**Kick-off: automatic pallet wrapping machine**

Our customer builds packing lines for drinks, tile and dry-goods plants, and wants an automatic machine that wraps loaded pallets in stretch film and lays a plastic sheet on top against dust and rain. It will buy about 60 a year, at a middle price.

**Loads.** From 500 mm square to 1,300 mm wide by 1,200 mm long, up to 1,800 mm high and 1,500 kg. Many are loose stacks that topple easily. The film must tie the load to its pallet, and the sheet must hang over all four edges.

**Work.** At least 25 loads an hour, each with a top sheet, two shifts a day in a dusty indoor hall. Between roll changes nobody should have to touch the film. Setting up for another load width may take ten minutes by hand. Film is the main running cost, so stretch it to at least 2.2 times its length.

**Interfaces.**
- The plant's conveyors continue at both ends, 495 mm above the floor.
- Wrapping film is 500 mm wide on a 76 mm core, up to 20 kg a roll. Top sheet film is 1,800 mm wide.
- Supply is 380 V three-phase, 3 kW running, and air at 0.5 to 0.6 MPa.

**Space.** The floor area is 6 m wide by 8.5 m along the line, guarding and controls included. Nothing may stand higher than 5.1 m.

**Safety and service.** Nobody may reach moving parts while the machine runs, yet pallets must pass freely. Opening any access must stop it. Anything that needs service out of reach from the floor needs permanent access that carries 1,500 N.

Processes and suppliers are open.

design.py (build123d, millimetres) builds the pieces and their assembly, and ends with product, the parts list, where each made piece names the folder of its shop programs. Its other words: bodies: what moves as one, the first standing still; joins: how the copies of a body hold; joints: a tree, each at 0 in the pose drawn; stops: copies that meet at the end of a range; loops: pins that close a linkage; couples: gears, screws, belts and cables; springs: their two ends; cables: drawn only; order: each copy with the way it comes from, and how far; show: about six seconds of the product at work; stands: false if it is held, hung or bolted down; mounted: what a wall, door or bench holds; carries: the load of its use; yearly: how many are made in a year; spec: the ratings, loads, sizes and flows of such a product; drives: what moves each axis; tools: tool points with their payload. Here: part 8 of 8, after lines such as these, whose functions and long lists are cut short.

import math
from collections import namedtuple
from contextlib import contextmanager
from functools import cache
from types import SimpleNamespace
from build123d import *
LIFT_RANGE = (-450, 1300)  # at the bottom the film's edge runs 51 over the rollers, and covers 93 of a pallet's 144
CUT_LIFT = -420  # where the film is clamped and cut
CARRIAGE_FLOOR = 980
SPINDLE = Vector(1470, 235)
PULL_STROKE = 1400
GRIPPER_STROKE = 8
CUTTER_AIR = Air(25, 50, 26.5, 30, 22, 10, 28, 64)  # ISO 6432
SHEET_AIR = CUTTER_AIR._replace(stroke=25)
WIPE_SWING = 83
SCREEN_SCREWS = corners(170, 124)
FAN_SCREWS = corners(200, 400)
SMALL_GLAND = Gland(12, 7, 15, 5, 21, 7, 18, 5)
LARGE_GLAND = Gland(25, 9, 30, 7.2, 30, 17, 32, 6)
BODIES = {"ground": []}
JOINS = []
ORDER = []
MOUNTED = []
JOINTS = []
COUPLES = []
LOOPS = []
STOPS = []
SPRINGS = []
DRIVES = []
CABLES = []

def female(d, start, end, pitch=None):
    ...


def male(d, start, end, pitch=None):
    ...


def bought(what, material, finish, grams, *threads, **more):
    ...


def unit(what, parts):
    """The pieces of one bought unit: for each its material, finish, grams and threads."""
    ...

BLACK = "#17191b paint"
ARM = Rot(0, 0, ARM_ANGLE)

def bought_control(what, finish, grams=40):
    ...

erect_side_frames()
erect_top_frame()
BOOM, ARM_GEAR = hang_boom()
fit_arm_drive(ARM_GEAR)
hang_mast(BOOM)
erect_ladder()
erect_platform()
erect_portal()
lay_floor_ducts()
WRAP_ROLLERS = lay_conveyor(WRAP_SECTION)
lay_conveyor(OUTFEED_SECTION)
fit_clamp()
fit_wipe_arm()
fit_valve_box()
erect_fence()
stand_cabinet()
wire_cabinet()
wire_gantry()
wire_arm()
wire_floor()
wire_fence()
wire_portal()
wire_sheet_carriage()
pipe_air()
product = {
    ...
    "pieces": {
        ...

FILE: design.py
        **unit("quarter-turn cabinet lock with long escutcheon and detents",
            {"Cabinet lock": ("zinc", BLACK, 120, male(22, (0, 0, 0), (0, 0, -16))),
            "Cabinet lock spindle": ("zinc", "chrome", 28, female(5, (0, 0, -10), (0, 0, -24.3)))}),
        **unit("touchscreen panel 7 inch, 24 V 7 W",
            {"Touchscreen": ("ABS", "#a9b1bd plastic", 600, *[female(5, (x, y, 0), (x, y, 8)) for x, y in SCREEN_SCREWS]),
            "Touchscreen glass": ("glass", "#3e566b plastic", 48)}),
        "Signal lamp": bought_control("LED indicator lamp 22 mm, 24 V", "#6fa5c8 plastic", 25),
        "Mode selector": bought_control("selector switch 22 mm, hand or automatic", "black plastic"),
        "Start button": bought_control("push button 22 mm, green, 1 NO", "#1f9c76 plastic"),
        "Stop button": bought_control("push button 22 mm, red, 1 NC", "#c0303a plastic"),
        "Reset button": bought_control("push button 22 mm, blue, 1 NO", "#2d8fd6 plastic"),
        "Emergency stop": bought_control("mushroom emergency stop button 22 mm, 2 NC", "#c0281e plastic", 60),
        "Main switch": bought_control("main switch, three-pole, 400 V 25 A, single-hole mounting", "#a51f24 plastic", 110),
        "Main switch plate": bought("yellow front plate 88 x 88 for a main switch", "PA6", "#f0d028 plastic", 40),
        "Stop collar": bought("yellow collar 60 for an emergency stop", "PVC", "#f0d028 plastic", 5),
        "Filter fan": bought("filter fan with hood, 230 V 20 W", "ABS", "#e2e5e8 plastic", 2500,
            *[female(5, (x, y, 0), (x, y, 10)) for x, y in FAN_SCREWS]),
        "Mains plug": bought("mains plug IEC 60309, 400 V 32 A, three phases, neutral and earth", "PA6", "#c0281e plastic", 260),
        "Main floor duct": bought("aluminium floor cable duct 80 x 50 with tread cover, cut 3370 and notched", "aluminium", "aluminium", 3350),
        "Short floor duct": bought("aluminium floor cable duct 80 x 50 with tread cover, cut 660 and notched", "aluminium", "aluminium", 660),
        "Branch floor duct": bought("aluminium floor cable duct 80 x 50 with tread cover, cut 1100", "aluminium", "aluminium", 1130),
        "Lifting eye": bought("lifting eye M10", "steel", "zinc steel", 80, male(10, (0, 0, 0), (0, 0, -17))),
        "Cable gland M12": bought("nylon cable gland M12 x 1.5 with dome nut and seal, for 3.5 to 7 mm", "PA6", "black plastic", 4,
            male(12, (0, 0, 0), (0, 0, -SMALL_GLAND.long), 1.5)),
        "Cable gland M25": bought("nylon cable gland M25 x 1.5 with dome nut and seal, for 9 to 17 mm", "PA6", "black plastic", 19,
            male(25, (0, 0, 0), (0, 0, -LARGE_GLAND.long))),
        "Gland nut M12": bought("locknut M12 x 1.5 for a cable gland", "PA6", "black plastic", 1,
            female(12, (0, 0, 0), (0, 0, SMALL_GLAND.nut_high), 1.5)),
        "Gland nut M25": bought("locknut M25 x 1.5 for a cable gland", "PA6", "black plastic", 3,
            female(25, (0, 0, 0), (0, 0, LARGE_GLAND.nut_high))),
        "Stay screw": bought("DIN 923 shoulder screw 8 x 4, M6, thread lock", "steel", "zinc steel", 6, male(6, (0, 0, 0), (0, 0, -6))),
        "Washer M5": bought("wide washer 5.3 x 15 x 1.2", "steel", "zinc steel", 1.4),
        "Din rail": bought("DIN rail 35 x 7.5 x 600", "steel", "zinc steel", 210),
        "Wiring trunking": bought("slotted wiring trunking 40 x 60", "PVC", "grey plastic", 220),
        "Inverter": bought("frequency inverter 400 V 1.5 kW, 4 A, 6 A peak, safe torque off, with brake chopper, finned heat sink and fan",
            "aluminium", "#33373c plastic", 1200),
        "Braking resistor": bought("braking resistor 400 ohm 100 W, aluminium-housed, with thermal fuse", "aluminium", "aluminium", 220),
        "Circuit breakers": bought("circuit breakers 400 V: C20 three-pole, C6 and C4", "PA6", "white plastic", 850),
        "Contactor pair": bought("two contactors in series, 400 V 25 A, coils 24 V", "PA6", "grey plastic", 800),
        "Power supply": bought("DIN rail power supply 230 V to 24 V 5 A", "aluminium", "aluminium", 500),
        "Heater transformer": bought("hot wire transformer 230 V to 12 V and 24 V, 300 VA, with fuses, thermal cut-out and pulse relays",
            "steel", "grey plastic", 3200),
        "Plc": bought("PLC 24 V, 40 inputs, 24 outputs, one analogue input, RS-485", "ABS", "#4b5058 plastic", 700),
        "Safety relay": bought("configurable safety relay, ten two-channel inputs, muting, category 3, 24 V", "PA6", "#f0d028 plastic", 240),
        "Brake relays": bought("three brake relays with rectifiers, 230 V 1 A", "PA6", "grey plastic", 300),
        "Terminal row": bought("row of 100 two-level terminals 2.5 mm2 with earth and screen terminals", "PA6", "grey plastic", 1300),
        "Bolt M6x10": {"bought": "ISO4017 M6x10"},
        "Bolt M6x12": {"bought": "ISO4017 M6x12"},
        "Bolt M6x16": {"bought": "ISO4017 M6x16"},
        "Bolt M6x20": {"bought": "ISO4017 M6x20"},
        "Bolt M6x30": {"bought": "ISO4017 M6x30"},
        "Bolt M6x45": {"bought": "ISO4017 M6x45"},
        "Bolt M6x80": {"bought": "ISO4017 M6x80"},
        "Bolt M8x20": {"bought": "ISO4017 M8x20"},
        "Bolt M8x25": {"bought": "ISO4017 M8x25"},
        "Bolt M8x30": {"bought": "ISO4017 M8x30"},
        "Bolt M8x35": {"bought": "ISO4017 M8x35"},
        "Bolt M8x60": {"bought": "ISO4017 M8x60"},
        "Bolt M8x80": {"bought": "ISO4017 M8x80"},
        "Bolt M8x100": {"bought": "ISO4017 M8x100"},
        "Bolt M8x130": {"bought": "ISO4017 M8x130"},
        "Bolt M10x20": {"bought": "ISO4017 M10x20"},
        "Bolt M10x25": {"bought": "ISO4017 M10x25"},
        "Bolt M10x30": {"bought": "ISO4017 M10x30"},
        "Bolt M10x80": {"bought": "ISO4017 M10x80"},
        "Bolt M12x25": {"bought": "ISO4017 M12x25"},
        "Bolt M12x40": {"bought": "ISO4017 M12x40"},
        "Bolt M12x50": {"bought": "ISO4017 M12x50"},
        "Bolt M12x70": {"bought": "ISO4017 M12x70"},
        "Bolt M14x30": {"bought": "ISO4017 M14x30"},
        "Bolt M14x45": {"bought": "ISO4017 M14x45"},
        "Nut M14": {"bought": "ISO4032 M14"},
        "Cap screw M4x8": {"bought": "ISO4762 M4x8"},
        "Cap screw M4x20": {"bought": "ISO4762 M4x20"},
        "Cap screw M4x40": {"bought": "ISO4762 M4x40"},
        "Cap screw M5x8": {"bought": "ISO4762 M5x8"},
        "Cap screw M6x14": {"bought": "ISO4762 M6x14"},
        "Cap screw M10x40": {"bought": "ISO4762 M10x40"},
        "Cap screw M10x110": {"bought": "ISO4762 M10x110"},
        "Lock nut M6": {"bought": "ISO7040 M6"},
        "Lock nut M8": {"bought": "ISO7040 M8"},
        "Lock nut M10": {"bought": "ISO7040 M10"},
        "Lock nut M12": {"bought": "ISO7040 M12"},
        "Nut M8": {"bought": "ISO4032 M8"},
        "Nut M10": {"bought": "ISO4032 M10"},
        "Nut M12": {"bought": "ISO4032 M12"},
        "Set screw M6x10": {"bought": "ISO4026 M6x10"},
    },
    "bodies": BODIES, "joins": JOINS, "joints": JOINTS, "stops": STOPS, "loops": LOOPS, "couples": COUPLES, "springs": SPRINGS,
        "drives": DRIVES,
    "order": ORDER, "stands": False, "mounted": MOUNTED,  # the floor anchors are left to the site
    # Supply rails
    #   400 V, three phases, 20 A: mains cable, main switch, breakers, two contactors in series, seven inverters of 4 A (6 A peak).
    #     Each motor has its own screened cable. Arm motor 2.7 A: up the rear right post. Lift and film feed motors 1.1 A each: the slip ring's
    #     power circuits (6 phases, 2 for the brake, earth, 2 screens), boom and mast. Wrap conveyor 2 A: floor duct. Outfeed conveyor 2 A,
    #     sheet lift 1.5 A and sheet pull 0.8 A: terminal box and cable chain of the portal.
    #   780 V DC, 2 A in pulses: from the chopper of the sheet lift's inverter to its braking resistor, on two leads of 1.5 mm2.
    #   230 V, 6 A, ahead of the contactors: fan and power supply.
    #   230 V, 4 A, behind the contactors: heater transformer, and the brake relays of arm, lift and sheet lift, in the cables of their motors.
    #   12 V AC, 3.9 A for 2.5 seconds: film cutter's wire, 0.5 mm, 2.9 ohm, 45 W, on its own 2 x 2.5 mm2 (0.15 ohm) by the valve box.
    #   24 V AC, 8.5 A for 7 seconds: sheet cutter's wire, 1 mm, 2.6 ohm, 185 W, on its own 2 x 2.5 mm2 (0.24 ohm) by the terminal box.
    #   24 V DC, 5 A: PLC, touchscreen, lamps, buttons, light curtains and both valve terminals. PLC inputs: home switch (post); lift limits,
    #     clamp button (valve box). The leads of the reed switches follow the hoses to the valves
    #   Earth: from the mains cable to the terminal row and the chassis, and on to a stud on each frame, carriage and door.
    #   Two emergency stops, the switches of two gates and of the cabinet's door, two light curtains (muted while a load passes) and the
    #     carriage's door catch open the safety relay on
    #     two channels each. It drops the air and both contactors, and with them the brakes' supply, so the brakes fall in whatever the PLC does.
    "cables": CABLES,
    "tools": [{"on": "Carriage floor-1", "at": list((ARM * Pos(SPINDLE.X, SPINDLE.Y, CARRIAGE_FLOOR)).position), "payload_kg": 20}],
    "carries": [{"on": WRAP_ROLLERS[9:18], "newtons": 14700}, {"on": ["Deck plate-1"], "newtons": 1500}],
    # The motors add up to 4.1 kW; the conveyors stand still while the others run.
    "spec": {"grams": 2485000, "volts": 380, "watts": 3000},
    "show": [
        {"move": {"wrap conveyor": -540, "outfeed conveyor": 540, "wipe arm": WIPE_SWING, "lift": LIFT_RANGE[0], "sheet lift": 700,
            "left sheet grip": GRIPPER_STROKE, "right sheet grip": GRIPPER_STROKE}, "seconds": 1},
        {"move": {"arm": 360, "lift": LIFT_RANGE[1], "film feed": 1440, "film roll": 190, "dancer": 12, "sheet pull": PULL_STROKE,
            "front jaw": 90, "rear jaw": 90}, "seconds": 2, "steady": True},
        {"move": {"arm": 630, "lift": CUT_LIFT, "film feed": 2520, "film roll": 335, "front jaw": 0, "sheet clamp": SHEET_AIR.stroke},
            "seconds": 1.5, "steady": True},
        {"move": {"arm": 720, "film feed": 2880, "film roll": 380, "dancer": 0, "sheet cutter": SHEET_AIR.stroke}, "seconds": 0.5,
            "steady": True},
        {"move": {"rear jaw": 0, "sheet cutter": 0, "left sheet grip": 0, "right sheet grip": 0}, "seconds": 0.7},
        {"move": {"wipe arm": 0, "cutter": CUTTER_AIR.stroke, "sheet pull": 0}, "seconds": 0.7},
        {"move": {"cutter": 0, "sheet clamp": 0, "lift": 0, "sheet lift": 0, "wrap conveyor": -1080, "outfeed conveyor": 1080}, "seconds": 0.7},
    ],
}
